Hello,

We build automatic loading stations for small turned and moulded parts, and we need a pneumatic radial gripper for them. It has two jaws that each swing 90 degrees outward, so that the next part can come straight in from the front without the gripper backing away. We expect to take 2,000 a year.

Air is 3 to 8 bar, clean and dry, at 5 to 60 °C. At 6 bar, with the jaws parallel, each jaw must grip with 6.04 Nm and push outward with 6.74 Nm. The parts weigh up to 1 kg and are held 60 mm above the jaw hinges. They should be centred there within 0.1 mm with the air on. A single jaw must stand 180 N and 10 Nm about its hinge. Opening and closing should each take less than 0.4 s at 6 bar with 50 g fingers. If the air fails, our station catches the part, so the grip need not survive that.

Closed, the gripper has to fit in 75 x 42 mm and 130 mm of height. Open, it may span 155 mm. The wrist allows 650 g without fingers.

It has to fit what we already have:
- base: four M6 on 44 x 25 mm, with 9 mm centring sleeves
- wide face: two M6, 44 mm apart and 45.5 mm above the base, same sleeves
- fingers: two M6 per jaw, 15 mm apart, same sleeves
- air: two M5 fittings on one narrow side. Some adapter plates feed air directly instead, either in the base, 21 mm each side of centre and 3.3 mm off the centre line on opposite sides, or in the wide face, 21 mm each side of centre and 21 mm up
- 4 mm round magnetic switches for both end positions
- sensor bracket on the rear: four M3, 35.4 mm apart, 30.2 and 38.8 mm up

Some stations need the opening angle limited, so please leave us a way to set that. Our fitters must be able to regrease it without taking the jaws out.

Regards

**Design reasoning**

**Much torque, little room**

The grip sets everything. 6.04 Nm at 60 mm is 100 N per finger. With friction of 0.1 on two fingers that holds 20 N, twice the weight of a 1 kg part.

The jaws must also close on a common centre, so one central piston drives both. Two small cylinders side by side could give the same area, but nothing would tie the jaws together.

I take a 25 mm bore and an 8 mm rod. At 6 bar the piston pushes with 491 mm² x 0.6 = 295 N and pulls with 441 x 0.6 = 264 N. The ratio of the two demanded torques is almost the same, so pushing opens the jaws and pulling closes them. No closing spring is needed, since the station catches the part.

Each jaw gets half the pull, 132 N, and so needs a lever of 46 mm. A rack and pinion with that radius needs 72 mm of stroke for 90 degrees, which cannot fit under the jaws in 130 mm. With the 22 mm of stroke I can house, a constant ratio gives a lever of 14 mm and 1.9 Nm. The ratio has to vary, and be high only where the jaws grip.

**A slot that stands steep when closed**

A crosshead on the rod carries two rollers, 14 mm each side of the axis. Each runs in a straight slot in its jaw's lever. The pivots sit at 24.2 mm, so a roller passes 10.2 mm inboard of its pivot. The slot's centre line misses the pivot by 6.6 mm and stands at 75 degrees when the jaws are parallel.

The lever is (10.2 - 6.6 sin 75°)/cos² 75° = 57 mm there, 9 mm in mid swing and 13 mm fully open. The stroke for 90 degrees is 22.1 mm. That gives 7.5 Nm closing and 8.4 Nm opening before friction. With 18 N of seal drag and friction in the pivots and rollers I expect about 6.5 and 7.3 Nm.

The price is that a jaw has only about 1 Nm in mid swing. Even 5 degrees from parallel the lever is down to 34 mm, so fingers must be made to meet the part with the jaws parallel. I let the jaws close 1 degree past parallel, so that they press on the work and not on the buffer.

The rollers need needle bearings. A 7 mm roller sliding on a 3 mm pin with friction of 0.18 acts like 0.077 at the slot wall. On so steep a slot that leaves 0.26/(0.26 + 0.075), or 78 %, and about 5.3 Nm, which is too little. A K 3x5x7 cage fits inside the roller. At 8 bar the roller force is 393/2/cos 75° = 760 N, against the cage's static 1,290 N.

**What the jaws ask of their material**

The same 760 N bends the lever's 4 mm prong, 7 mm wide, about 7.9 mm from its root. That is 6,000 Nmm over 18.7 mm³, or 320 MPa. It rules out 6061 aluminium, and the slot needs a hard track anyway. The jaws are 16MnCr5, milled, case-hardened, ground and thinly nickel plated. The steel's core yields at about 600 MPa.

Each jaw is pressed on a 5.47 mm pin that turns in both cheeks of the housing. If the roller's 760 N and the 180 N jaw load add up, each cheek sees 940/(2 x 5.47 x 10.6) = 8 MPa. The rear end of the pin has an M3 thread for a sensor lug.

**Keeping the jaws on centre**

When one jaw alone takes 10 Nm, its roller pushes the crosshead sideways with 650 N. On an acetal rod bush with 4 mm of bearing length that would be 20 MPa before any tilting. So the crosshead gets a ground shoe on each flank, running in a 20 mm channel across the head. The two contact strips are 3.65 x 9.85 mm each, which gives 9 MPa, and rod and bush stay free of the thrust.

The shoes have 0.03 mm of total play. That lets a jaw move 0.06 degrees each way, or 0.06 mm at 60 mm. The crosshead is 42CrMo4, milled from tempered bar, with the shoes induction hardened. A ground spigot centres the rod in it.

**One block for cylinder and hinges**

At 2,000 a year I mill the housing from 6061-T6. A die casting would need tooling, would risk pores under 8 bar, and would still need nearly every bore machined. Hard anodising gives the honed cylinder, the pivot bores, the jaw guide and the channel their wearing surface. A 20 mm bore would save room, but it pulls with only 158 N, or 4.5 Nm a jaw.

The cylinder opens downward and is shut by a turned cap behind a DIN 472 ring. The cap's O-ring sits in a 31 mm seat behind the 32 mm mouth, so it passes the ring's groove unharmed. The wall outside that groove is only 1.2 mm at its thinnest, beside the switch slots.

The rod seal and its flanged bush go in from the head under a second ring, so both can be renewed. The rod is hardened and ground 420 stainless. Piston, magnet holder and cap are turned aluminium. The acetal guide ring has 0.2 mm of play in the bore, because it grows about 0.11 mm between 20 and 60 °C.

A milled top plate covers the crosshead. An M8 thread at its centre is blanked by a set screw; a longer screw there limits the opening.

Seals, needle cages, drive pins, dowels, magnet, retaining rings, screws and plugs are bought. The buffers are cut from 2 mm nitrile sheet.

**Air without cables**

There are no electrics inside. A ring magnet on the piston works the user's switches in four C-slots. The lower M5 port opens the jaws and the upper one closes them. The base and front ports feed the same two chambers through two upright passages, and are plugged until needed. Every inlet ends in a 0.6 mm throttle, which slows the piston before it meets its buffers.

**Order of assembly, and grease**

1. Plug the unused ports, then fit rod seal, bush and ring from the head.
2. Join crosshead, rollers and rod, and lower them in.
3. Slide each jaw over its roller and press in its pin from the rear.
4. Push the piston in from below and screw it to the rod. A key in the rod's top end holds it.
5. Fit cap and ring, then the dowelled top plate.

Four plugged M5 holes in the head lead grease to the channel and rollers. Each plate screw's hole runs on down to a pivot journal. The jaws stay in for all of this.

**Check against the request**

- Torque, parallel jaws at 6 bar: not shown yet. I calculate about 6.5 and 7.3 Nm against 6.04 and 6.74, but the 8 % to spare rests on assumed friction. Friction is to be tested; if it is higher, the slots must stand steeper.
- 1 kg part: met at 6 bar with parallel jaws and the wrist at rest, about twice its weight at friction 0.1. That leaves some 10 m/s² for lifting; the wrist's real acceleration is still to be asked for. Missed at 3 bar: the grip holds little more than its weight, and a moving wrist could shake the part loose. Before release for that pressure, the station's fingers must hold the part by its shape. Their form has to be worked out from the station's parts, and tested with 1 kg.
- Centring within 0.1 mm: 0.06 mm from the shoes, and 0.08 mm at 60 °C, as the aluminium channel grows more than they do. The tolerances of slots, rollers and pivots have to be added to that. The whole chain is to be tested.
- 180 N and 10 Nm on one jaw: met with the jaws parallel, at 8 MPa in the pivots and 9 MPa on the shoes, 25 MPa at their top edge, where 6061-T6 yields at about 240. On an open jaw, 10 Nm also tips the crosshead in its channel, with about 780 N at 14 mm. The load on shoes and rod has to be worked out, then tested.
- Times: estimated 0.30 s opening and 0.36 s closing, to be tested.
- Size: met, 65.4 x 37.5 x 117 mm closed and 139.4 mm across the open jaws, with 141 mm on the way. Open, the jaws lie below the top plate, so the front is clear.
- Mass: met by estimate, 540 to 580 g against 650.
- Mounting, fingers, air and bracket: met as given. The slots take 4 mm switches; the switching points are to be tested.
- Opening limit and regreasing: met, though a stop screw meets the crosshead without a buffer. It needs an elastic tip, which isn't in the model yet.
- 5 to 60 °C: guide ring stays free; seals to be tested.

Weak spots remain. Torque is low away from parallel. Without air each jaw has roughly 0.3 degrees of free play, which pressure takes up. The jaw slots have no wiper, so chips and grit can get in. Keeping them out is missed so far. A fixed lip won't do: it would have to bridge 5.2 mm to a parallel jaw, and an open jaw leaves the top plate's notch altogether. A cover that follows the whole swing has to be worked out, and tried with chips. The model printed below still has neither fingers that hold the part by its shape, nor wipers on the jaw slots, nor a stop screw with an elastic tip.

design.py (build123d, millimetres) builds the pieces and their assembly, and ends with product, the parts list, where each made piece names the folder of its shop programs. Its other words: bodies: what moves as one, the first standing still; joins: how the copies of a body hold; joints: a tree, each at 0 in the pose drawn; flexible: thin and springy; stops: copies that meet at the end of a range; loops: pins that close a linkage; order: each copy with the way it comes from, and how far; show: about six seconds of the product at work; along: threaded on before the wire is fixed; carries: the load of its use; yearly: how many are made in a year; spec: the ratings, loads, sizes and flows of such a product; drives: what moves each axis; tools: tool points with their payload.

FILE: design.py
"""Pneumatic radial gripper: a 25 mm piston swings two jaws through 90 degrees each."""
from math import cos, hypot, radians, sin, sqrt, tan

from build123d import *


PITCH = {3: 0.5, 4: 0.7, 5: 0.8, 6: 1.0, 8: 1.25}
CORE = {3: 2.5, 4: 3.3, 5: 4.2, 6: 5.0, 8: 6.8}
KEY = {3: 1.5, 4: 2.0, 5: 2.5, 8: 4.0}
DRILL_POINT = 140
EDGE = 0.3
MOUTH = 0.2
UP, DOWN, FRONT, REAR, RIGHT, LEFT = (0, 0, 1), (0, 0, -1), (0, -1, 0), (0, 1, 0), (1, 0, 0), (-1, 0, 0)
SIDES = (-1, 1)

# Fits are drawn as finished. The programs leave room for the housing's hard anodising and the jaws' nickel
HARD_COAT, NICKEL = 0.025, 0.003

# Housing, outside
BLOCK_W, BLOCK_T, BLOCK_H = 57.6, 37.0, 52.0
HEAD_W, HEAD_T, HEAD_TOP = 65.0, 37.5, 88.3
HEAD_END_R, HEAD_CORNER_R = 65.0, 0.6
SEAM_DEPTH = 0.15
GUIDE_W, GUIDE_FLOOR = 13.5, 63.3
PIVOT_X, PIVOT_Z, PIVOT_D = 24.2, 71.5, 5.5
GREASE_X, GREASE_Z = 6.0, 70.5
GREASE_DEPTH = 8.0  # through into the crosshead's channel

# Mounting faces: M6 behind 9 H8 seats for ZBH-9 centring sleeves; counterbores for ISO 4762 M5 heads in the rear
SLEEVE_D, SLEEVE_DEPTH, SLEEVE_LEAD = 9.0, 2.6, 0.5
MOUNT_X, MOUNT_Z, BASE_Y = 22.0, 45.5, 12.5
BOLT_HEAD_D, BOLT_HEAD_DEPTH = 10.0, 5.5
BASE_THREAD, BASE_DRILL = 14.0, 16.5
BRACKET_X, BRACKET_Z = 17.7, (30.2, 38.8)
BRACKET_THREAD, BRACKET_DRILL = 6.0, 8.0

# C-slots for 4 mm round proximity switches
SWITCH_X, SWITCH_MOUTH, SWITCH_TOP = 11.8, 3.5, 47.4
SWITCH_D, SWITCH_AXIS, SWITCH_DEPTH, SWITCH_FLOOR_R = 4.2, 2.2, 4.2, 1.5
SWITCH_END = SWITCH_TOP - SWITCH_MOUTH / 2
SWITCH_DRILL = SWITCH_END - 1.0

# Air: M5 ports in the right side, and plugged ports for hoseless mounting in the left side, front and base
PORT_Y, OPEN_PORT_Z, CLOSE_PORT_Z = 3.3, 8.0, 38.5
RISER_X, FRONT_PORT_Z = 21.0, 21.0
PORT_THREAD, PORT_DRILL, INLET_D, INLET_DEPTH = 6.2, 8.0, 2.0, 14.5
# Every inlet ends in a fixed throttle: the jaws open in 0.30 s and close in 0.36 s, and meet the buffers with under 0.02 J
THROTTLE_D, THROTTLE_L = 0.6, 3.0
BASE_PORT_THREAD, FRONT_PORT_THREAD = 5.2, 4.2
RISER_TOP = {-1: FRONT_PORT_Z + 1.0, 1: CLOSE_PORT_Z - 0.5}

# Cylinder
BORE_D, ROD_D = 25.0, 8.0
BORE_TOP, BORE_LEAD_D, BORE_LEAD_ANGLE, CAP_BORE_DEPTH = 44.1, 28.0, 30, 6.5
CAP_BORE_D, CLIP_Z = 32.0, 1.5
# The cap seals in a narrower seat, so that its O-ring clears the ring's groove and is squeezed only by the seat's lead-in
CAP_SEAT_D, CAP_LEAD_D = 31.0, 31.9
CLIP_D, CLIP_T, CLIP_GROOVE_W = 33.7, 1.2, 1.3  # ring and groove to DIN 472, 32 x 1.2
CAP_SEAT_Z = CLIP_Z + CLIP_GROOVE_W
CLIP_FORM = dict(back=3.2, shift=0.7, gap=8.0, lug_d=5.4, eye_d=2.5, lug_r=13.6, lug_angle=22)
BUFFER_D, BUFFER_BORE, BUFFER_T = 18.0, 10.0, 2.0  # 90 Shore A
BUFFER_SEAT_D, BUFFER_SEAT_DEPTH = BUFFER_D + 0.2, 1.0

# Rod gland, filled from the head: the U-cup, a flanged bush and a retaining ring, which all come out again for service
ROD_HOLE_D, GLAND_D, GLAND_Z, BUSH_SEAT_D, BUSH_Z = 8.5, 12.0, 45.3, 19.0, 48.6
BUSH_D, BUSH_H, BUSH_FLANGE_D, BUSH_FLANGE_T, BUSH_PLAY = 10.0, 4.4, BUSH_SEAT_D - 0.1, 1.6, 0.1
ROD_SEAL_H, ROD_SEAL_LIP = 3.0, 0.2  # squeezed 17 %
GLAND_CLIP_D, GLAND_CLIP_T, GLAND_GROOVE_W = 20.0, 1.0, 1.1  # ring and groove to DIN 472, 19 x 1
GLAND_CLIP_FORM = dict(back=2.2, shift=0.5, gap=4.5, lug_d=4.0, eye_d=2.0, lug_r=7.9, lug_angle=28)
GLAND_CLIP_Z = BUSH_Z + BUSH_FLANGE_T

# Pocket for the crosshead and the jaws' levers. Its walls guide the crosshead's flanks and cover the drive pins.
# Across it lies the greased channel in which the crosshead's shoes run: they centre the jaws and take the side
# thrust of a jaw that is loaded alone (650 N and 9 MPa at 10 N m), so that rod and bush stay free of it
POCKET_X, POCKET_FLOOR, POCKET_R = 25.6, 53.0, 6.5
CHANNEL_W, CHANNEL_Y, CHANNEL_R, CHANNEL_EDGE_R = 20.0, 15.0, 4.1, 0.5

# Top plate
PLATE_T, NOTCH_X, NOTCH_W = 6.2, 15.8, 14.0
NOTCH_R = 1.0  # the notches' corners keep the cutter's radius
PLATE_SCREW_Y, PLATE_SEAT_D, PLATE_SEAT_DEPTH, PLATE_HOLE_D = 14.0, 6.5, 3.1, 3.4
PLATE_SCREW_L, PLATE_THREAD = 10.0, 8.5
PLATE_DRILL = HEAD_TOP - PIVOT_Z  # each screw shuts the grease hole of the journal under it
DOWEL_X, DOWEL_Y, DOWEL_D, DOWEL_L = 20.2, 10.2, 3.0, 8.0
DOWEL_PROUD, DOWEL_SLIP_D, DOWEL_SLIP_DEPTH = 3.0, 3.05, 3.5
DOWEL_PRESS_D, DOWEL_DRILL_D, REAM_RUN_OUT = DOWEL_D - 0.02, 2.8, 0.7
PLATE_BOSS_D, PLATE_BOSS_H = 16.0, 2.0  # gives the centre screw a whole diameter of thread
PLATE_TOP = HEAD_TOP + PLATE_T

# Jaw, measured from its pivot: x outward, z toward the tip. Its flanks are ground to suit the guide's measured width
JAW_W = GUIDE_W - 0.035
JAW_TIP, JAW_INNER, JAW_OUTER = 45.5, -3.2, 8.5
HEEL_R, JAW_STEP_Z, JAW_FILLET = 7.6, 17.5, 3.5
HUB_R = 5.4
FINGER_HOLE_Z = (24.0, 39.0)
LEVER_W, PRONG_W, LEVER_KNEE_R, LEVER_ROOT_R = 7.0, 4.0, 5.0, 0.5
PRONG_R, PRONG_BACK_R = {-1: 19.0, 1: 19.5}, {-1: 3.5, 1: 7.5}  # the lower prong clears the pocket's floor, the upper one the plate
LEVER_R = max(PRONG_R.values())
BRACE_ANGLE, BRACE_FACE = 40, 9.5

# Slotted guide: the slot passes beside the pivot, and stands steep when the jaws are closed
SWING = 90
OVERCLOSE = 1  # degrees past parallel, so that parallel jaws press on the work and not on the buffer
SLOT_ANGLE, SLOT_OFFSET, SLOT_W = 75, 6.6, 7.0
SLOT_START, SLOT_RELIEF_D = 6.9, SLOT_W + 0.1  # the ground walls run out beyond the roller's turning point at 7.8
SLOT_LEAD_AT, SLOT_LEAD_ANGLE, SLOT_LEAD_L = {-1: 17.6, 1: 16.1}, 25, 3.0  # lower and upper wall
# Each roller runs on a needle cage K 3x5x7 (1290 N static), with the hardened pin and its own bore as raceways
CAGE_BORE, CAGE_D, CAGE_L, CAGE_PLAY = 3.0, 5.0, 7.0, 0.01
DRIVE_X, DRIVE_PIN_D, DRIVE_PIN_L = 14.0, CAGE_BORE, 11.8
ROLLER_D, ROLLER_BORE, ROLLER_L = SLOT_W - 0.03, CAGE_D + CAGE_PLAY, 7.2
CROSS_W, CROSS_H, CROSS_R = GUIDE_W - 0.15, 8.5, 3.6
FORK_W, BRIDGE_X, CROSS_PIN_HOLE = 7.4, 4.3, DRIVE_PIN_D - 0.02
# A shoe on each flank, ground to suit the channel's measured width. It reaches above the rollers, to where their thrust crosses the axis
SHOE_W, SHOE_Y, SHOE_TOP, SHOE_R = CHANNEL_W - 0.03, CHANNEL_Y - CHANNEL_R, 6.6, 0.5
SADDLE_W, SADDLE_D = CROSS_W + 0.4, PLATE_BOSS_D + 1.0  # between the shoes' tops, clear of the plate's boss
SPIGOT_SEAT_D, SPIGOT_SEAT_DEPTH = 6.0, 2.3  # centres the rod between the shoes

# Pivot pin: pressed into the jaw by a ram that stops on the head's rear face, and turns with the jaw in both cheeks.
# The M3 thread in its rear end takes the lug for an inductive sensor
PIN_D, PIN_L = PIVOT_D - 0.03, HEAD_T - 0.2
JAW_BORE = PIN_D - 0.02
PIN_THREAD, PIN_DRILL = 6.0, 8.0
PIN_GROOVE_D, PIN_GROOVE_W = 5.1, 1.0  # leads the grease round each journal

# Piston group, heights from the piston's underside
PISTON_D, NECK_D, NECK_Z, NECK_TOP = 24.6, 15.8, 4.5, 9.5
SEAL_GROOVE_D, SEAL_GROOVE_Z, SEAL_GROOVE_W = 18.0, 1.2, 2.4
SEAL_W, SEAL_SQUEEZE = 2.2, 0.6  # squeezed 15 %
GUIDE_RING_D, GUIDE_RING_BORE, GUIDE_RING_H = BORE_D - 0.2, NECK_D + 0.1, 2.0  # still free at 60 C
MAGNET_D, MAGNET_BORE, MAGNET_H, STACK_PLAY = 23.0, 16.0, 3.0, 0.2
PILOT_D, PILOT_H, HOLDER_T, SOCKET_DEPTH = 13.0, 2.5, 1.2, 1.8
HOLDER_PILOT_D, SOCKET_D = PILOT_D - 0.05, ROD_D + 0.05
HOLDER_HUB_D, HOLDER_HUB_H = BUFFER_BORE - 0.2, 0.8  # centres the upper buffer
PISTON_SEAT_D, PISTON_SEAT_DEPTH, PISTON_HOLE_D, PISTON_SCREW_L = 7.4, 5.3, 4.3, 10.0
# A bonded seal for M4 under the screw's head shuts the hole through the piston; its lip is squeezed 20 %
WASHER_D, WASHER_BORE, WASHER_T, WASHER_LIP_BORE, WASHER_LIP_T = 7.0, 5.4, 1.0, 4.5, 1.25
ROD_L, STUD_L, STUD_RELIEF_D, STUD_RELIEF_W = 36.5, 8.4, 3.8, 1.4
SPIGOT_D, SPIGOT_L = SPIGOT_SEAT_D - 0.02, 2.0
STUD_THREAD = STUD_L - SPIGOT_L - STUD_RELIEF_W
STUD_KEY_DEPTH, STUD_DRILL = 2.5, 3.5  # a hexagon key turns and holds the rod from above
ROD_THREAD, ROD_DRILL, ROD_LEAD = 7.0, 9.0, (0.3, 0.8)
HOLDER_Z = NECK_Z + GUIDE_RING_H + STACK_PLAY + MAGNET_H
ROD_FOOT = HOLDER_Z + HOLDER_T - SOCKET_DEPTH

# End cap, heights from its underside
CAP_Z = CLIP_Z + CLIP_T
CAP_PLAY = 0.2  # room for the retaining ring to spring into its groove
CAP_D, CAP_H = CAP_SEAT_D - 0.1, CAP_BORE_DEPTH - CAP_Z - CAP_PLAY
CAP_BOSS_D, CAP_BOSS_H = 21.0, 0.7
O_RING_BORE, O_RING_CORD, CAP_GROOVE_D, CAP_GROOVE_W = 28.0, 1.5, 28.6, 2.0  # squeezed 20 %


def roller_height(slope):
    """Height of the rollers above the pivots when the slots stand at this slope."""
    return SLOT_OFFSET / cos(radians(slope)) - (PIVOT_X - DRIVE_X) * tan(radians(slope))


DRIVE_Z = PIVOT_Z + roller_height(SLOT_ANGLE)
STROKE = roller_height(SLOT_ANGLE - SWING) - roller_height(SLOT_ANGLE)
RESERVE = roller_height(SLOT_ANGLE) - roller_height(SLOT_ANGLE + OVERCLOSE)
ROD_Z = DRIVE_Z - CROSS_H / 2 - ROD_L
PISTON_Z = ROD_Z - ROD_FOOT

# Hole patterns of the housing: the middle of each mouth
PIVOTS = {s: [(a * PIVOT_X, s * HEAD_T / 2, PIVOT_Z) for a in SIDES] for s in SIDES}
GREASE_HOLES = {s: [(a * GREASE_X, s * HEAD_T / 2, GREASE_Z) for a in SIDES] for s in SIDES}
MOUNT_HOLES = {s: [(a * MOUNT_X, s * BLOCK_T / 2, MOUNT_Z) for a in SIDES] for s in SIDES}
BRACKET_HOLES = [(a * BRACKET_X, BLOCK_T / 2, z) for a in SIDES for z in BRACKET_Z]
BASE_HOLES = [(a * MOUNT_X, b * BASE_Y, 0) for a in SIDES for b in SIDES]
SWITCH_BORES = [(a * SWITCH_X, b * (BLOCK_T / 2 - SWITCH_AXIS), 0) for a in SIDES for b in SIDES]
BASE_PORTS = {a: (a * RISER_X, a * PORT_Y, 0) for a in SIDES}
FRONT_PORTS = {a: (a * RISER_X, -BLOCK_T / 2, FRONT_PORT_Z) for a in SIDES}
FRONT_PORT_DRILL = {a: BLOCK_T / 2 + a * PORT_Y for a in SIDES}
SIDE_PORTS = {-1: [(-BLOCK_W / 2, -PORT_Y, OPEN_PORT_Z)],
              1: [(BLOCK_W / 2, -PORT_Y, OPEN_PORT_Z), (BLOCK_W / 2, PORT_Y, CLOSE_PORT_Z)]}
PLATE_SCREWS = [(a * PIVOT_X, b * PLATE_SCREW_Y) for a in SIDES for b in SIDES]
DOWELS = [(a * DOWEL_X, a * DOWEL_Y) for a in SIDES]

ON_FLOOR = (Align.CENTER, Align.CENTER, Align.MIN)
HANGING = (Align.CENTER, Align.CENTER, Align.MAX)


def facing(point, way):
    """A place on a face: z points out of it, and y is upright where it can be."""
    across = Vector(UP).cross(Vector(way))
    return Plane(point, x_dir=across if across.length else RIGHT, z_dir=way).location


def on(points, way):
    return Locations(*[facing(p, way) for p in points])


def nearest(sketch, *points):
    return [sketch.vertices().sort_by_distance(p)[0] for p in points]


def bored(d, depth, lead=0.0):
    """A flat-bottomed hole with a lead-in, at the current locations."""
    Cylinder(d / 2, depth, align=HANGING, mode=Mode.SUBTRACT)
    if lead:
        Cone(d / 2, d / 2 + lead, lead, align=HANGING, mode=Mode.SUBTRACT)


def point_length(d):
    return d / 2 / tan(radians(DRILL_POINT / 2))


def drilled(d, depth):
    """A hole that ends in the drill's point."""
    bored(d, depth)
    with Locations((0, 0, -depth)):
        Cone(0, d / 2, point_length(d), align=HANGING, mode=Mode.SUBTRACT)


def tapped(size, thread, drill, lead=MOUTH):
    drilled(CORE[size], drill)
    bored(size, thread, lead)


def dowel_hole(d, depth):
    drilled(DOWEL_DRILL_D, depth + REAM_RUN_OUT)
    bored(d, depth, EDGE)


def sleeve_seat(size, thread):
    """The seat of a centring sleeve, with the thread behind it."""
    bored(SLEEVE_D, SLEEVE_DEPTH, SLEEVE_LEAD)
    with Locations((0, 0, -SLEEVE_DEPTH)):
        bored(size, thread - SLEEVE_DEPTH, MOUTH)


def block_outline():
    with BuildSketch() as outline:
        Rectangle(BLOCK_W, BLOCK_T)
        chamfer(outline.vertices(), EDGE)
    return outline.sketch


def head_outline():
    x, y = HEAD_W / 2 - HEAD_END_R + sqrt(HEAD_END_R ** 2 - (HEAD_T / 2) ** 2), HEAD_T / 2
    with BuildSketch() as outline:
        with BuildLine():
            for a in SIDES:
                Line((-a * x, -a * y), (a * x, -a * y))
                ThreePointArc((a * x, -a * y), (a * HEAD_W / 2, 0), (a * x, a * y))
        make_face()
        fillet(outline.vertices(), HEAD_CORNER_R)
    return outline.sketch


def pocket_outline():
    with BuildSketch() as outline:
        RectangleRounded(2 * POCKET_X, GUIDE_W, POCKET_R)
        RectangleRounded(CHANNEL_W, 2 * CHANNEL_Y, CHANNEL_R)
        fillet(nearest(outline, *[(a * CHANNEL_W / 2, b * GUIDE_W / 2) for a in SIDES for b in SIDES]), CHANNEL_EDGE_R)
    return outline.sketch


def make_switch_mouth():
    """What the cutter takes out of a wide face to open one C-slot."""
    with BuildPart() as mouth:
        with BuildSketch():
            SlotCenterToCenter(2 * SWITCH_END, SWITCH_MOUTH, rotation=90)
        extrude(amount=-SWITCH_DEPTH)
        fillet(mouth.edges().group_by(Axis.Z)[0], SWITCH_FLOOR_R)
    return mouth.part


def make_housing():
    with BuildPart() as housing:
        # Head
        extrude(head_outline().moved(Pos(Z=BLOCK_H)), amount=HEAD_TOP - BLOCK_H)
        chamfer(housing.edges().group_by(Axis.Z)[-1], MOUTH)

        # Cylinder block
        extrude(block_outline(), amount=BLOCK_H)
        chamfer(housing.edges().group_by(Axis.Z)[0], EDGE)

        # V-shaped seam under the head, across both wide faces
        with BuildSketch(Plane((0, 0, BLOCK_H), REAR, RIGHT)):
            with GridLocations(BLOCK_T + 2 * (1 - SEAM_DEPTH), 0, 2, 1):
                RegularPolygon(1, 4)
        extrude(amount=HEAD_W / 2, both=True, mode=Mode.SUBTRACT)

        # Jaw guide, crosshead pocket and channel
        with Locations((0, 0, GUIDE_FLOOR)):
            Box(2 * HEAD_W, GUIDE_W, HEAD_TOP - GUIDE_FLOOR, align=ON_FLOOR, mode=Mode.SUBTRACT)
        with BuildSketch(Plane.XY.offset(HEAD_TOP)):
            Rectangle(2 * HEAD_W, GUIDE_W + 2 * EDGE)
        extrude(amount=-EDGE, taper=45, mode=Mode.SUBTRACT)
        with BuildSketch(Plane.XY.offset(HEAD_TOP)):
            RectangleRounded(CHANNEL_W + 2 * EDGE, 2 * (CHANNEL_Y + EDGE), CHANNEL_R + EDGE)
        extrude(amount=-EDGE, taper=45, mode=Mode.SUBTRACT)
        extrude(pocket_outline().moved(Pos(Z=POCKET_FLOOR)), amount=HEAD_TOP - POCKET_FLOOR, mode=Mode.SUBTRACT)
        with Locations(*[(x, y, HEAD_TOP) for x, y in PLATE_SCREWS]):
            tapped(3, PLATE_THREAD, PLATE_DRILL)
        with Locations(*[(x, y, HEAD_TOP) for x, y in DOWELS]):
            dowel_hole(DOWEL_PRESS_D, DOWEL_L - DOWEL_PROUD)

        # Rod gland
        with Locations((0, 0, POCKET_FLOOR)):
            bored(BUSH_SEAT_D, POCKET_FLOOR - BUSH_Z, EDGE)
        with Locations((0, 0, BUSH_Z)):
            bored(GLAND_D, BUSH_Z - GLAND_Z, EDGE)
            bored(ROD_HOLE_D, BUSH_Z - BORE_TOP)
        with Locations((0, 0, GLAND_CLIP_Z)):
            Cylinder(GLAND_CLIP_D / 2, GLAND_GROOVE_W, align=ON_FLOOR, mode=Mode.SUBTRACT)

        # Bore and cap seat
        with on([(0, 0, 0)], DOWN):
            bored(CAP_BORE_D, CAP_SEAT_Z, EDGE)
            bored(CAP_SEAT_D, CAP_BORE_DEPTH)
            bored(BORE_D, BORE_TOP)
        for z, mouth, bore in ((CAP_SEAT_Z, CAP_LEAD_D, CAP_SEAT_D), (CAP_BORE_DEPTH, BORE_LEAD_D, BORE_D)):
            with Locations((0, 0, z)):
                lead_h = (mouth - bore) / 2 / tan(radians(BORE_LEAD_ANGLE))
                Cone(mouth / 2, bore / 2, lead_h, align=ON_FLOOR, mode=Mode.SUBTRACT)
        with Locations((0, 0, CLIP_Z)):
            Cylinder(CLIP_D / 2, CLIP_GROOVE_W, align=ON_FLOOR, mode=Mode.SUBTRACT)

        # Mounting holes
        with on(BASE_HOLES, DOWN):
            drilled(CORE[6], BASE_DRILL)
            sleeve_seat(6, BASE_THREAD)
        with on(MOUNT_HOLES[-1], FRONT):
            sleeve_seat(6, BLOCK_T)
        with on(MOUNT_HOLES[1], REAR):
            bored(BOLT_HEAD_D, BOLT_HEAD_DEPTH, MOUTH)
            with Locations((0, 0, -BOLT_HEAD_DEPTH)):
                bored(6, EDGE, EDGE)
        with on(BRACKET_HOLES, REAR):
            tapped(3, BRACKET_THREAD, BRACKET_DRILL)

        # Pivot bores, grease holes and switch slots of both wide faces
        switch_mouth = make_switch_mouth()
        for s, way in zip(SIDES, (FRONT, REAR)):
            with on(PIVOTS[s], way):
                bored(PIVOT_D, HEAD_T / 2, MOUTH)
            with on(GREASE_HOLES[s], way):
                bored(5, GREASE_DEPTH, MOUTH)
            with on([(a * SWITCH_X, s * BLOCK_T / 2, 0) for a in SIDES], way):
                add(switch_mouth, mode=Mode.SUBTRACT)
        with on(SWITCH_BORES, DOWN):
            drilled(SWITCH_D, SWITCH_DRILL)

        # Air passages: the left riser feeds the room under the piston, the right one the rod side
        for a, way in zip(SIDES, (LEFT, RIGHT)):
            with on(SIDE_PORTS[a], way):
                tapped(5, PORT_THREAD, PORT_DRILL)
                drilled(INLET_D, INLET_DEPTH)
                bored(THROTTLE_D, INLET_DEPTH + THROTTLE_L)
            with on([BASE_PORTS[a]], DOWN):
                tapped(4, BASE_PORT_THREAD, RISER_TOP[a])
            with on([FRONT_PORTS[a]], FRONT):
                tapped(3, FRONT_PORT_THREAD, FRONT_PORT_DRILL[a])
    return housing.part


def plate_outline():
    with BuildSketch() as outline:
        add(head_outline())
        with GridLocations(2 * NOTCH_X + HEAD_W, 0, 2, 1):
            RectangleRounded(HEAD_W, NOTCH_W, NOTCH_R, mode=Mode.SUBTRACT)
    return outline.sketch


def make_top_plate():
    with BuildPart() as plate:
        extrude(plate_outline(), amount=PLATE_T)
        chamfer(plate.edges().group_by(Axis.Z)[-1], EDGE)
        chamfer(plate.edges().group_by(Axis.Z)[0], MOUTH)
        with Locations(*[(x, y, PLATE_T) for x, y in PLATE_SCREWS]):
            CounterBoreHole(PLATE_HOLE_D / 2, PLATE_SEAT_D / 2, PLATE_SEAT_DEPTH)
        # M8 for the stroke stop, blanked by the centre screw
        Cylinder(PLATE_BOSS_D / 2, PLATE_BOSS_H, align=HANGING)
        with Locations(facing((0, 0, PLATE_T), UP), facing((0, 0, -PLATE_BOSS_H), DOWN)):
            bored(8, PLATE_T, MOUTH)
        with on([(x, y, 0) for x, y in DOWELS], DOWN):
            dowel_hole(DOWEL_SLIP_D, DOWEL_SLIP_DEPTH)
    return plate.part


def along_slot(run, beside):
    """A point of the jaw's side: so far along the slot from the pivot, and so far to its upper side."""
    return Vector(-run, beside).rotate(Axis.Z, SLOT_ANGLE)


def on_brace(x):
    """A point of the slanted face that leads from the shank down to the lever."""
    return x, BRACE_FACE / cos(radians(BRACE_ANGLE)) + x * tan(radians(BRACE_ANGLE))


LEVER_LOWER, LEVER_UPPER = (SLOT_OFFSET + a * (SLOT_W / 2 + PRONG_W) for a in SIDES)
HEEL_END = along_slot(sqrt(HEEL_R ** 2 - LEVER_LOWER ** 2), LEVER_LOWER)


def shank_outline():
    """The part of the jaw that is as wide as its guide; the crosshead passes close by its hub."""
    step = sqrt(JAW_FILLET ** 2 - (JAW_FILLET - JAW_OUTER + HEEL_R) ** 2)
    with BuildSketch() as outline:
        with BuildLine():
            Polyline((-HUB_R, 0), on_brace(-HUB_R), on_brace(JAW_INNER), (JAW_INNER, JAW_TIP),
                     (JAW_OUTER, JAW_TIP), (JAW_OUTER, JAW_STEP_Z))
            RadiusArc((JAW_OUTER, JAW_STEP_Z), (HEEL_R, JAW_STEP_Z - step), -JAW_FILLET)
            Line((HEEL_R, JAW_STEP_Z - step), (HEEL_R, 0))
            RadiusArc((HEEL_R, 0), HEEL_END, HEEL_R)
            hub = RadiusArc((-HUB_R, 0), along_slot(SLOT_START, SLOT_OFFSET).normalized() * HUB_R, -HUB_R)
            TangentArc(hub @ 1, HEEL_END, tangent=hub % 1)
        make_face()
        fillet(nearest(outline, on_brace(JAW_INNER)), JAW_FILLET)
        fillet(outline.vertices().group_by(Axis.Y)[-1], EDGE)
    return outline.sketch


def lever_outline():
    """The middle layer of the jaw: the shank with its lever, before the slot is cut."""
    turn = radians(SLOT_ANGLE - BRACE_ANGLE)
    knee = along_slot((LEVER_UPPER * cos(turn) - BRACE_FACE) / sin(turn), LEVER_UPPER)
    tips = {a: along_slot(sqrt(PRONG_R[a] ** 2 - n ** 2), n) for a, n in zip(SIDES, (LEVER_LOWER, LEVER_UPPER))}
    with BuildSketch() as outline:
        with BuildLine():
            Polyline(tips[-1], HEEL_END, (0, 0), on_brace(-HUB_R), knee, tips[1])
            RadiusArc(tips[1], tips[-1], -LEVER_R)
        make_face()
        add(shank_outline())
        fillet(nearest(outline, HEEL_END), JAW_FILLET)
        fillet(nearest(outline, knee), LEVER_KNEE_R)
        for a in SIDES:
            fillet(nearest(outline, tips[a]), PRONG_BACK_R[a])
    return outline.sketch


def make_jaw():
    with BuildPart() as jaw:
        extrude(Plane.XZ * shank_outline(), amount=JAW_W / 2, both=True)
        chamfer(jaw.faces().filter_by(Plane.XZ).edges(), MOUTH)

        # Lever with the roller's slot
        extrude(Plane.XZ * lever_outline(), amount=LEVER_W / 2, both=True)
        lever_sides = jaw.faces().filter_by(Plane.XZ).sort_by(Axis.Y)[1:-1]
        fillet(lever_sides.edges().filter_by(lambda e: hypot((e @ 0.5).X, (e @ 0.5).Z) < HEEL_R - 0.1), LEVER_ROOT_R)
        with BuildSketch(Plane.XZ):
            SlotCenterPoint(along_slot(LEVER_R, SLOT_OFFSET), along_slot(SLOT_START, SLOT_OFFSET), SLOT_W)
            with Locations(along_slot(SLOT_START, SLOT_OFFSET)):
                Circle(SLOT_RELIEF_D / 2)
            for a in SIDES:
                start, wall = SLOT_LEAD_AT[a], SLOT_OFFSET + a * SLOT_W / 2
                flare = a * SLOT_LEAD_L * tan(radians(SLOT_LEAD_ANGLE))
                corners = [(start, wall), (start + SLOT_LEAD_L, wall + flare), (start + SLOT_LEAD_L, SLOT_OFFSET)]
                Polygon(*[along_slot(*c) for c in corners[::a]], align=None)
        extrude(amount=LEVER_W / 2, both=True, mode=Mode.SUBTRACT)

        # Seat of the pivot pin
        for s, way in zip(SIDES, (FRONT, REAR)):
            with on([(0, s * JAW_W / 2, 0)], way):
                bored(JAW_BORE, JAW_W / 2, EDGE)

        # Finger mounting
        with on([(JAW_OUTER, 0, z) for z in FINGER_HOLE_Z], RIGHT):
            sleeve_seat(6, JAW_OUTER - JAW_INNER)
        with on([(JAW_INNER, 0, z) for z in FINGER_HOLE_Z], LEFT):
            bored(6, MOUTH, MOUTH)
    return jaw.part


def make_pivot_pin():
    with BuildPart() as pin:
        Cylinder(PIN_D / 2, PIN_L)
        chamfer(pin.edges().filter_by(GeomType.CIRCLE), EDGE)
        with Locations((0, 0, PIN_L / 2)):
            tapped(3, PIN_THREAD, PIN_DRILL)
        with BuildSketch(*[Plane.XY.offset(s * PLATE_SCREW_Y) for s in SIDES]):
            Circle(PIVOT_D / 2)
            Circle(PIN_GROOVE_D / 2, mode=Mode.SUBTRACT)
        extrude(amount=PIN_GROOVE_W / 2, both=True, mode=Mode.SUBTRACT)
    return pin.part


def crosshead_outline():
    with BuildSketch() as outline:
        RectangleRounded(2 * (DRIVE_X + CROSS_R), CROSS_H, CROSS_R)
    return outline.sketch


def shoe_outline(width=SHOE_W):
    with BuildSketch() as outline:
        with Locations((0, (SHOE_TOP - CROSS_H / 2) / 2)):
            RectangleRounded(width, SHOE_TOP + CROSS_H / 2, SHOE_R)
    return outline.sketch


def make_crosshead():
    with BuildPart() as crosshead:
        extrude(Plane.XZ * crosshead_outline(), amount=CROSS_W / 2, both=True)

        # Guide shoes, and the saddle between them
        extrude(Plane.XZ * shoe_outline(), amount=SHOE_Y, both=True)
        with BuildSketch(Plane.XY.offset(CROSS_H / 2)):
            Rectangle(CHANNEL_W, SADDLE_W)
            Circle(SADDLE_D / 2)
        extrude(amount=SHOE_TOP, mode=Mode.SUBTRACT)

        # Forks for the rollers
        with GridLocations(2 * (BRIDGE_X + DRIVE_X), 0, 2, 1):
            Box(2 * DRIVE_X, FORK_W, CROSS_H, mode=Mode.SUBTRACT)
        with BuildSketch(Plane.XY.offset(CROSS_H / 2)):
            with GridLocations(2 * (BRIDGE_X + DRIVE_X), 0, 2, 1):
                Rectangle(2 * (DRIVE_X + EDGE), FORK_W + 2 * EDGE)
        extrude(amount=-EDGE, taper=45, mode=Mode.SUBTRACT)
        for s, way in zip(SIDES, (FRONT, REAR)):
            with on([(a * DRIVE_X, s * CROSS_W / 2, 0) for a in SIDES], way):
                bored(CROSS_PIN_HOLE, CROSS_W / 2, EDGE)

        # Seat and thread for the rod
        with on([(0, 0, -CROSS_H / 2)], DOWN):
            bored(SPIGOT_SEAT_D, SPIGOT_SEAT_DEPTH, MOUTH)
            bored(5, CROSS_H)
    return crosshead.part


def make_ring(outer, inner, height, edge=0.0):
    with BuildPart() as ring:
        with BuildSketch():
            Circle(outer / 2)
            Circle(inner / 2, mode=Mode.SUBTRACT)
        extrude(amount=height)
        if edge:
            chamfer(ring.edges().filter_by(GeomType.CIRCLE), edge)
    return ring.part


def make_roller():
    return make_ring(ROLLER_D, ROLLER_BORE, ROLLER_L, MOUTH)


def make_rod_bush():
    with BuildPart() as bush:
        Cylinder(BUSH_FLANGE_D / 2, BUSH_FLANGE_T, align=ON_FLOOR)
        Cylinder(BUSH_D / 2, BUSH_H, align=ON_FLOOR)
        Hole((ROD_D + BUSH_PLAY) / 2)
        rims = bush.edges().group_by(Axis.Z)
        chamfer(rims[0] + rims[-1], MOUTH)
    return bush.part


def make_guide_ring():
    return make_ring(GUIDE_RING_D, GUIDE_RING_BORE, GUIDE_RING_H, EDGE)


def make_buffer():
    return make_ring(BUFFER_D, BUFFER_BORE, BUFFER_T)


def make_piston_rod():
    with BuildPart() as rod:
        with BuildSketch(Plane.XZ):
            # The long lead-in at the foot takes the rod through its seal
            Polygon((0, 0), (ROD_D / 2 - ROD_LEAD[0], 0), (ROD_D / 2, ROD_LEAD[1]), (ROD_D / 2, ROD_L - MOUTH),
                    (ROD_D / 2 - MOUTH, ROD_L), (0, ROD_L), align=None)
        revolve(axis=Axis.Z)
        with Locations((0, 0, ROD_L)):
            Cylinder(SPIGOT_D / 2, SPIGOT_L, align=ON_FLOOR)
        chamfer(rod.edges().sort_by(Axis.Z)[-1], MOUTH)
        with Locations((0, 0, ROD_L + SPIGOT_L)):
            Cylinder(STUD_RELIEF_D / 2, STUD_RELIEF_W, align=ON_FLOOR)
        with Locations((0, 0, ROD_L + STUD_L)):
            Cylinder(5 / 2, STUD_THREAD, align=HANGING)
        chamfer(rod.edges().sort_by(Axis.Z)[-1], (5 - STUD_RELIEF_D) / 2)
        with BuildSketch(Plane.XY.offset(ROD_L + STUD_L)):
            RegularPolygon(KEY[5] / 2, 6, major_radius=False)
        extrude(amount=-STUD_KEY_DEPTH, mode=Mode.SUBTRACT)
        with Locations((0, 0, ROD_L + STUD_L)):
            drilled(KEY[5], STUD_DRILL)
        with on([(0, 0, 0)], DOWN):
            tapped(4, ROD_THREAD, ROD_DRILL)
    return rod.part


def make_piston():
    with BuildPart() as piston:
        Cylinder(PISTON_D / 2, NECK_Z, align=ON_FLOOR)
        Cylinder(NECK_D / 2, NECK_TOP, align=ON_FLOOR)
        rims = piston.edges().group_by(Axis.Z)
        chamfer(rims[0] + rims[-1], EDGE)
        with BuildSketch(Plane.XY.offset(SEAL_GROOVE_Z)):
            Circle(BORE_D / 2)
            Circle(SEAL_GROOVE_D / 2, mode=Mode.SUBTRACT)
        extrude(amount=SEAL_GROOVE_W, mode=Mode.SUBTRACT)
        with Locations((0, 0, NECK_TOP)):
            bored(PILOT_D, NECK_TOP - HOLDER_Z + PILOT_H, EDGE)
            bored(PISTON_HOLE_D, NECK_TOP)
        with on([(0, 0, 0)], DOWN):
            bored(PISTON_SEAT_D, PISTON_SEAT_DEPTH, EDGE)
    return piston.part


def make_magnet_holder():
    with BuildPart() as holder:
        Cylinder(MAGNET_D / 2, HOLDER_T, align=ON_FLOOR)
        Cylinder(HOLDER_PILOT_D / 2, PILOT_H, align=HANGING)
        rims = holder.edges().group_by(Axis.Z)
        chamfer(rims[0] + rims[-1], EDGE)
        Cylinder(HOLDER_HUB_D / 2, HOLDER_T + HOLDER_HUB_H, align=ON_FLOOR)
        with Locations((0, 0, HOLDER_T + HOLDER_HUB_H)):
            bored(SOCKET_D, HOLDER_HUB_H + SOCKET_DEPTH, EDGE)
            bored(PISTON_HOLE_D, HOLDER_HUB_H + HOLDER_T + PILOT_H)
    return holder.part


def make_end_cap():
    with BuildPart() as cap:
        Cylinder(CAP_D / 2, CAP_H, align=ON_FLOOR)
        chamfer(cap.edges().filter_by(GeomType.CIRCLE), EDGE)
        Cylinder(CAP_BOSS_D / 2, CAP_H + CAP_BOSS_H, align=ON_FLOOR)
        with BuildSketch(Plane.XY.offset(CAP_H / 2)):
            Circle(CAP_SEAT_D / 2)
            Circle(CAP_GROOVE_D / 2, mode=Mode.SUBTRACT)
        extrude(amount=CAP_GROOVE_W / 2, both=True, mode=Mode.SUBTRACT)
        with Locations((0, 0, CAP_H + CAP_BOSS_H)):
            bored(BUFFER_SEAT_D, BUFFER_SEAT_DEPTH)
    return cap.part


# Bought parts

def make_magnet():
    return make_ring(MAGNET_D, MAGNET_BORE, MAGNET_H, MOUTH)


def make_needle_cage():
    """The room that needles and cage fill."""
    return make_ring(CAGE_D, CAGE_BORE + CAGE_PLAY, CAGE_L, MOUTH)


def make_piston_seal():
    """Double-acting pneumatic seal with a waist, drawn unsqueezed."""
    height = (BORE_D - SEAL_GROOVE_D) / 2 + SEAL_SQUEEZE
    with BuildPart() as seal:
        with BuildSketch(Plane.XZ):
            with Locations(((SEAL_GROOVE_D + BORE_D) / 4, 0)):
                SlotOverall(height, SEAL_W)
                with GridLocations(0, 1.5 * SEAL_W, 1, 2):
                    Circle(SEAL_W / 2, mode=Mode.SUBTRACT)
        revolve(axis=Axis.Z)
    return seal.part


def make_rod_seal():
    """U-cup with its heel on z = 0 and its lips toward the pressure, drawn unsqueezed."""
    middle, half = (GLAND_D + ROD_D) / 4, (GLAND_D - ROD_D) / 4
    side = [(half - 0.1, 0), (half - 0.1, -0.4 * ROD_SEAL_H), (half + ROD_SEAL_LIP, -0.85 * ROD_SEAL_H),
            (half - 0.1, -ROD_SEAL_H), (half / 2, -ROD_SEAL_H), (half / 5, -ROD_SEAL_H / 2)]
    with BuildPart() as seal:
        with BuildSketch(Plane.XZ):
            Polygon(*[(middle - r, z) for r, z in side], *[(middle + r, z) for r, z in reversed(side)], align=None)
        revolve(axis=Axis.Z)
    return seal.part


def make_washer():
    return make_ring(WASHER_D, WASHER_BORE, WASHER_T)


def make_washer_lip():
    """The rubber inside the bonded seal's steel ring, drawn unsqueezed."""
    proud = (WASHER_LIP_T - WASHER_T) / 2
    with BuildPart() as lip:
        with BuildSketch(Plane.XZ):
            Polygon((WASHER_BORE / 2, 0), (WASHER_BORE / 2, WASHER_T), (WASHER_LIP_BORE / 2, WASHER_T + proud),
                    (WASHER_LIP_BORE / 2, -proud), align=None)
        revolve(axis=Axis.Z)
    return lip.part


def make_o_ring():
    with BuildPart() as ring:
        Torus((O_RING_BORE + O_RING_CORD) / 2, O_RING_CORD / 2)
    return ring.part


def make_retaining_ring(d, t, back, shift, gap, lug_d, eye_d, lug_r, lug_angle):
    """DIN 472, as it lies in its groove, with the lugs toward the front."""
    with BuildPart() as ring:
        with BuildSketch():
            Circle(d / 2)
            with Locations((0, -shift)):
                Circle(d / 2 - back + shift, mode=Mode.SUBTRACT)
            with PolarLocations(lug_r, 2, -90 - lug_angle, 4 * lug_angle):
                Circle(lug_d / 2)
                Circle(eye_d / 2, mode=Mode.SUBTRACT)
            with Locations((0, -d / 2)):
                Rectangle(gap, 2 * lug_d, mode=Mode.SUBTRACT)
        extrude(amount=t)
    return ring.part


def make_dowel(d, length):
    with BuildPart() as dowel:
        Cylinder(d / 2, length, align=ON_FLOOR)
        chamfer(dowel.edges().filter_by(GeomType.CIRCLE), d / 10)
    return dowel.part


def make_set_screw(size, length):
    with BuildPart() as screw:
        Cylinder(size / 2, length, align=HANGING)
        chamfer(screw.edges().sort_by(Axis.Z)[0], min(0.12 * size, 0.6))
        with BuildSketch():
            RegularPolygon(KEY[size] / 2, 6, major_radius=False, rotation=30)
        extrude(amount=-0.4 * length, mode=Mode.SUBTRACT)
    return screw.part


def make_cap_screw(size, length, head_d, key):
    with BuildPart() as screw:
        Cylinder(head_d / 2, size, align=ON_FLOOR)
        Cylinder(size / 2, length, align=HANGING)
        chamfer(screw.edges().sort_by(Axis.Z)[-1], size / 10)
        chamfer(screw.edges().sort_by(Axis.Z)[0], 0.12 * size)
        with BuildSketch(Plane.XY.offset(size)):
            RegularPolygon(key / 2, 6, major_radius=False, rotation=30)
        extrude(amount=-0.55 * size, mode=Mode.SUBTRACT)
    return screw.part

if __name__ == "__main__":
    jaw, pivot_pin, roller, buffer = make_jaw(), make_pivot_pin(), make_roller(), make_buffer()
    drive_pin, dowel = make_dowel(DRIVE_PIN_D, DRIVE_PIN_L), make_dowel(DOWEL_D, DOWEL_L)
    plate_screw, needle_cage = make_cap_screw(3, PLATE_SCREW_L, 5.5, 2.5), make_needle_cage()
    plug_m5, plug_m4, plug_m3 = make_set_screw(5, 5), make_set_screw(4, 4), make_set_screw(3, 3)
    jaw_places = [Pos(-PIVOT_X, 0, PIVOT_Z) * Rot(0, 0, 180), Pos(PIVOT_X, 0, PIVOT_Z)]
    screw_head = PISTON_Z + PISTON_SEAT_DEPTH - WASHER_T
    assembly = Compound(children=[
        Location() * make_housing(),  # Housing-1
        Pos(Z=HEAD_TOP) * make_top_plate(),  # Top plate-1
        *[place * jaw for place in jaw_places],  # Jaw
        *[facing((a * PIVOT_X, 0, PIVOT_Z), REAR) * pivot_pin for a in SIDES],  # Pivot pin
        Pos(Z=DRIVE_Z) * make_crosshead(),  # Crosshead-1
        *[facing((a * DRIVE_X, -DRIVE_PIN_L / 2, DRIVE_Z), REAR) * drive_pin for a in SIDES],  # Drive pin
        *[facing((a * DRIVE_X, -ROLLER_L / 2, DRIVE_Z), REAR) * roller for a in SIDES],  # Roller
        *[facing((a * DRIVE_X, -CAGE_L / 2, DRIVE_Z), REAR) * needle_cage for a in SIDES],  # Needle cage
        Pos(Z=ROD_Z) * make_piston_rod(),  # Piston rod-1
        Pos(Z=PISTON_Z) * make_piston(),  # Piston-1
        Pos(Z=PISTON_Z + SEAL_GROOVE_Z + SEAL_GROOVE_W / 2) * make_piston_seal(),  # Piston seal-1
        Pos(Z=PISTON_Z + NECK_Z) * make_guide_ring(),  # Guide ring-1
        Pos(Z=PISTON_Z + HOLDER_Z - MAGNET_H) * make_magnet(),  # Magnet-1
        Pos(Z=PISTON_Z + HOLDER_Z) * make_magnet_holder(),  # Magnet holder-1
        Pos(Z=screw_head) * make_washer(),  # Sealing washer-1
        Pos(Z=screw_head) * make_washer_lip(),  # Sealing lip-1
        facing((0, 0, screw_head), DOWN) * make_cap_screw(4, PISTON_SCREW_L, 7.0, 3.0),  # Piston screw-1
        Pos(Z=BUSH_Z) * make_rod_bush(),  # Rod bush-1
        Pos(Z=BUSH_Z) * make_rod_seal(),  # Rod seal-1
        Pos(Z=GLAND_CLIP_Z) * make_retaining_ring(GLAND_CLIP_D, GLAND_CLIP_T, **GLAND_CLIP_FORM),  # Gland clip-1
        Pos(Z=CAP_Z + CAP_H + CAP_BOSS_H - BUFFER_SEAT_DEPTH) * buffer,  # Buffer-1
        Pos(Z=PISTON_Z + HOLDER_Z + HOLDER_T) * buffer,  # Buffer-2
        Pos(Z=CAP_Z) * make_end_cap(),  # End cap-1
        Pos(Z=CAP_Z + CAP_H / 2) * make_o_ring(),  # Cap O-ring-1
        Pos(Z=CLIP_Z) * make_retaining_ring(CLIP_D, CLIP_T, **CLIP_FORM),  # Retaining ring-1
        *[Pos(x, y, HEAD_TOP + DOWEL_PROUD - DOWEL_L) * dowel for x, y in DOWELS],  # Plate dowel
        *[Pos(x, y, PLATE_TOP - PLATE_SEAT_DEPTH) * plate_screw for x, y in PLATE_SCREWS],  # Plate screw
        Pos(Z=PLATE_TOP) * make_set_screw(8, 8),  # Centre screw-1
        *[facing(p, FRONT) * plug_m5 for p in GREASE_HOLES[-1]],  # Grease plug
        *[facing(p, REAR) * plug_m5 for p in GREASE_HOLES[1]],  # Grease plug
        facing(SIDE_PORTS[-1][0], LEFT) * plug_m5,  # Side plug-1
        *[facing(p, FRONT) * plug_m3 for p in FRONT_PORTS.values()],  # Front plug
        *[facing(p, DOWN) * plug_m4 for p in BASE_PORTS.values()],  # Base plug
    ])


def copies(piece, count):
    return [f"{piece}-{k + 1}" for k in range(count)]


def thread(male, size, start, end):
    return {"male": male, "d": size, "pitch": PITCH[size], "from": list(start), "to": list(end)}


def slot_way(a):
    return [a * cos(radians(SLOT_ANGLE)), 0, sin(radians(SLOT_ANGLE))]


ALUMINIUM = "aluminium 6061-T6"
CASE_STEEL = "case-hardening steel 16MnCr5"
JAWS = dict(zip(SIDES, ("jaw A", "jaw B")))
ROLLERS = dict(zip(SIDES, ("roller A", "roller B")))
BONDED_SEAL = "bonded seal 4.5 x 7 x 1 for M4, steel ring with NBR lip"

product = {
    "name": "Pneumatic radial gripper, 25 mm piston, 2 x 90 degrees",
    "yearly": 2000,
    "pieces": {
        "Housing": {"folder": "housing", "material": ALUMINIUM, "finish": "anodised aluminium"},
        "Top plate": {"folder": "top_plate", "material": ALUMINIUM, "finish": "anodised aluminium"},
        "Jaw": {"folder": "jaw", "material": CASE_STEEL, "finish": "#babcbe nickel"},
        "Pivot pin": {"folder": "pivot_pin", "material": CASE_STEEL, "finish": "steel"},
        "Crosshead": {"folder": "crosshead", "material": "alloy steel 42CrMo4", "finish": "steel",
                      "threads": [thread(False, 5, (0, 0, SPIGOT_SEAT_DEPTH - CROSS_H / 2), (0, 0, CROSS_H / 2))]},
        "Roller": {"folder": "roller", "material": "bearing steel 100Cr6", "finish": "steel"},
        "Piston rod": {"folder": "piston_rod", "material": "stainless steel 420", "finish": "stainless steel",
                       "threads": [thread(True, 5, (0, 0, ROD_L + STUD_L), (0, 0, ROD_L + STUD_L - STUD_THREAD))]},
        "Piston": {"folder": "piston", "material": ALUMINIUM, "finish": "anodised aluminium"},
        "Magnet holder": {"folder": "magnet_holder", "material": ALUMINIUM, "finish": "anodised aluminium"},
        "Guide ring": {"folder": "guide_ring", "material": "acetal (POM)", "finish": "white plastic"},
        "Rod bush": {"folder": "rod_bush", "material": "acetal (POM)", "finish": "white plastic"},
        "Buffer": {"folder": "buffer", "material": "rubber NBR", "finish": "black rubber"},
        "End cap": {"folder": "end_cap", "material": ALUMINIUM, "finish": "anodised aluminium"},
        "Magnet": {"bought": "ring magnet 23 x 16 x 3, bonded NdFeB, axial", "material": "NdFeB", "finish": "dark grey plastic", "grams": 3.9},
        "Piston seal": {"bought": "pneumatic piston seal 25 x 18 x 2.2, double-acting, polyurethane", "material": "TPU", "finish": "#2a62b0 rubber"},
        "Rod seal": {"bought": "pneumatic rod seal, U-cup 8 x 12 x 3, polyurethane", "material": "TPU", "finish": "#2a62b0 rubber"},
        "Sealing washer": {"bought": BONDED_SEAL, "material": "steel", "finish": "zinc steel"},
        "Sealing lip": {"bought": BONDED_SEAL, "material": "rubber NBR", "finish": "black rubber"},
        "Cap O-ring": {"bought": "ORING 28x1.5", "material": "rubber NBR"},
        "Retaining ring": {"bought": "DIN 472 circlip 32 x 1.2", "material": "spring steel", "finish": "blackened steel", "flexible": True},
        "Gland clip": {"bought": "DIN 472 circlip 19 x 1", "material": "spring steel", "finish": "blackened steel", "flexible": True},
        "Drive pin": {"bought": "DIN 5402 needle roller 3 x 11.8, hardened and ground", "material": "bearing steel 100Cr6", "finish": "steel"},
        "Needle cage": {"bought": "needle bearing K 3x5x7 TV, needle roller and cage assembly", "material": "bearing steel 100Cr6", "finish": "steel", "grams": 0.3},
        "Plate dowel": {"bought": "ISO2338 3x8"},
        "Plate screw": {"bought": "ISO4762 M3x10", "finish": "stainless steel"},
        "Piston screw": {"bought": "ISO4762 M4x10"},
        "Centre screw": {"bought": "ISO4026 M8x8", "finish": "stainless steel"},
        "Grease plug": {"bought": "ISO4026 M5x5", "finish": "stainless steel"},
        "Side plug": {"bought": "ISO4026 M5x5", "finish": "stainless steel"},
        "Front plug": {"bought": "ISO4026 M3x3", "finish": "stainless steel"},
        "Base plug": {"bought": "ISO4026 M4x4", "finish": "stainless steel"},
    },
    "bodies": {
        "housing": ["Housing-1"],
        "piston": ["Piston-1", "Piston seal-1", "Guide ring-1", "Magnet-1", "Magnet holder-1", "Buffer-2", "Piston screw-1",
                   "Sealing washer-1", "Sealing lip-1", "Piston rod-1", "Crosshead-1", *copies("Drive pin", 2)],
        "jaw A": ["Jaw-1", "Pivot pin-1"],
        "jaw B": ["Jaw-2", "Pivot pin-2"],
        "roller A": ["Roller-1", "Needle cage-1"],
        "roller B": ["Roller-2", "Needle cage-2"],
    },
    "joins": [
        ["Magnet-1", "Magnet holder-1", "glue"],
        ["Buffer-1", "End cap-1", "glue"],
        ["Buffer-2", "Magnet holder-1", "glue"],
        *[[pin, jaw, "press"] for pin, jaw in zip(copies("Pivot pin", 2), copies("Jaw", 2))],
        *[[pin, "Crosshead-1", "press"] for pin in copies("Drive pin", 2)],
        *[[dowel, "Housing-1", "press"] for dowel in copies("Plate dowel", 2)],
        # Anaerobic sealant on the air plugs and threadlocker on the other threads, all of a grade that a key undoes
        *[[plug, "Housing-1", "glue"] for plug in ["Side plug-1", *copies("Front plug", 2), *copies("Base plug", 2)]],
        *[[screw, "Housing-1", "glue"] for screw in copies("Grease plug", 4) + copies("Plate screw", 4)],
        ["Centre screw-1", "Top plate-1", "glue"],
        ["Piston rod-1", "Crosshead-1", "glue"],
        ["Piston screw-1", "Piston rod-1", "glue"],
    ],
    "joints": [
        {"name": "piston", "type": "slide", "on": "housing", "moves": "piston", "at": [0, 0, BUSH_Z + BUSH_H / 2],
         "axis": UP, "range": [-RESERVE, STROKE]},
        *[{"name": JAWS[a], "type": "hinge", "on": "housing", "moves": JAWS[a], "at": [a * PIVOT_X, 0, PIVOT_Z],
           "axis": [0, a, 0], "range": [-OVERCLOSE, SWING]} for a in SIDES],
        *[{"name": ROLLERS[a], "type": "hinge", "on": "piston", "moves": ROLLERS[a], "at": [a * DRIVE_X, 0, DRIVE_Z],
           "axis": [0, a, 0]} for a in SIDES],
    ],
    "loops": [{"between": [JAWS[a], ROLLERS[a]], "type": "slot", "at": [a * DRIVE_X, 0, DRIVE_Z], "axis": REAR,
               "along": slot_way(a)} for a in SIDES],
    "stops": [
        {"joint": "piston", "at": -RESERVE, "between": ["Piston-1", "Buffer-1"]},
        {"joint": "piston", "at": STROKE, "between": ["Buffer-2", "Housing-1"]},
    ],
    # Supply: air at 3 to 8 bar from an outside 5/2 valve. The lower M5 port opens the jaws, the upper one closes them.
    # The gripper has no electrics: the magnet works the user's switches in the C-slots. Without air it lets go.
    # On parallel jaws the slots' lever is 57 mm: 7.5 N m a jaw closing and 8.4 N m opening at 6 bar. Seals (18 N), needle
    # cages (0.01) and pivots (0.18) leave 6.5 and 7.3 N m, against the rated 6.04 and 6.74.
    # Rated and peak are the piston's pull at 6 and 8 bar; it pushes with 295 and 393 N
    "drives": [{"joint": "piston", "by": ["Housing-1", "Piston-1"], "rated": 264, "peak": 352, "speed": 70}],
    "tools": [{"on": "Jaw-2", "at": [PIVOT_X + JAW_INNER, 0, PIVOT_Z + FINGER_HOLE_Z[1]], "payload_kg": 1}],
    "order": [
        {"put": ["Housing-1"]},
        {"put": ["Side plug-1"], "from": LEFT, "travel": 10},
        {"put": copies("Front plug", 2), "from": FRONT, "travel": 10},
        {"put": copies("Base plug", 2), "from": DOWN, "travel": 10},
        {"put": ["Rod seal-1"], "from": UP, "travel": 50},
        {"put": ["Rod bush-1"], "from": UP, "travel": 50},
        {"put": ["Gland clip-1"], "from": UP, "travel": 50},
        {"group": "drive", "steps": [
            {"put": ["Crosshead-1"]},
            {"group": "roller A", "steps": [{"put": ["Roller-1"]}, {"put": ["Needle cage-1"], "from": FRONT, "travel": 10}]},
            {"put": ["@roller A"], "from": UP, "travel": 15},
            {"group": "roller B", "steps": [{"put": ["Roller-2"]}, {"put": ["Needle cage-2"], "from": FRONT, "travel": 10}]},
            {"put": ["@roller B"], "from": UP, "travel": 15},
            {"put": copies("Drive pin", 2), "from": FRONT, "travel": 20},
            {"put": ["Piston rod-1"], "from": DOWN, "travel": 15},
        ]},
        {"put": ["@drive"], "from": UP, "travel": 80},
        {"put": ["Jaw-1"], "from": slot_way(-1), "travel": 45},
        {"put": ["Jaw-2"], "from": slot_way(1), "travel": 45},
        {"put": copies("Pivot pin", 2), "from": REAR, "travel": 45},
        {"group": "piston", "steps": [
            {"put": ["Piston-1"]},
            {"put": ["Piston seal-1"], "from": DOWN, "travel": 10},
            {"put": ["Guide ring-1"], "from": UP, "travel": 12},
            {"put": ["Magnet-1"], "from": UP, "travel": 12},
            {"put": ["Magnet holder-1"], "from": UP, "travel": 12},
            {"put": ["Buffer-2"], "from": UP, "travel": 10},
        ]},
        {"put": ["@piston"], "from": DOWN, "travel": 30},
        {"put": ["Sealing washer-1", "Sealing lip-1"], "from": DOWN, "travel": 20},
        {"put": ["Piston screw-1"], "from": DOWN, "travel": 30},
        {"group": "cap", "steps": [
            {"put": ["End cap-1"]},
            {"put": ["Cap O-ring-1"], "from": DOWN, "travel": 10},
            {"put": ["Buffer-1"], "from": UP, "travel": 10},
        ]},
        {"put": ["@cap"], "from": DOWN, "travel": 15},
        {"put": ["Retaining ring-1"], "from": DOWN, "travel": 10},
        {"put": copies("Plate dowel", 2), "from": UP, "travel": 12},
        {"put": ["Top plate-1"], "from": UP, "travel": 35},
        {"put": copies("Plate screw", 4), "from": UP, "travel": 20},
        {"put": ["Centre screw-1"], "from": UP, "travel": 12},
        {"put": copies("Grease plug", 4)[:2], "from": FRONT, "travel": 10},
        {"put": copies("Grease plug", 4)[2:], "from": REAR, "travel": 10},
    ],
    "show": [
        {"move": {"piston": STROKE}, "seconds": 1.6},
        {"move": {"piston": -RESERVE}, "seconds": 1.6},
        {"move": {"piston": STROKE / 2}, "seconds": 0.7},
        {"move": {"piston": 0}, "seconds": 0.7},
        {"move": {"piston": STROKE}, "seconds": 0.7},
        {"move": {"piston": 0}, "seconds": 0.7},
    ],
    "carries": [{"on": [jaw], "newtons": 180} for jaw in copies("Jaw", 2)],
    "spec": {
        "grams": 540,
        "size": [2 * (PIVOT_X + JAW_OUTER), HEAD_T, PIVOT_Z + JAW_TIP],
        "mates": [["Housing-1", "M5"], ["Housing-1", "M6"], ["Jaw-1", "M6"], ["Jaw-2", "M6"]],
        # The rated 6.04 N m is a jaw's grip when parallel, not its torque over the whole swing, which falls to 1 N m
        "work": [{"drive": "piston", "by": "fluid", "out": "jaw B", "travel": SWING + OVERCLOSE, "newtons": 6040, "rated": 264}],
        "loads": [{"in": "Housing-1", "bar": 8}, {"joint": "jaw B", "newton_metres": 10}],
        "flows": [
            {"of": "air", "bar": 8, "in": [BLOCK_W / 2 - 2, -PORT_Y, OPEN_PORT_Z], "out": [0, -BORE_D / 2 + 1, OPEN_PORT_Z - 0.7], "bore": THROTTLE_D},
            {"of": "air", "bar": 8, "in": [BLOCK_W / 2 - 2, PORT_Y, CLOSE_PORT_Z], "out": [0, BORE_D / 3, CLOSE_PORT_Z], "bore": THROTTLE_D},
        ],
    },
}
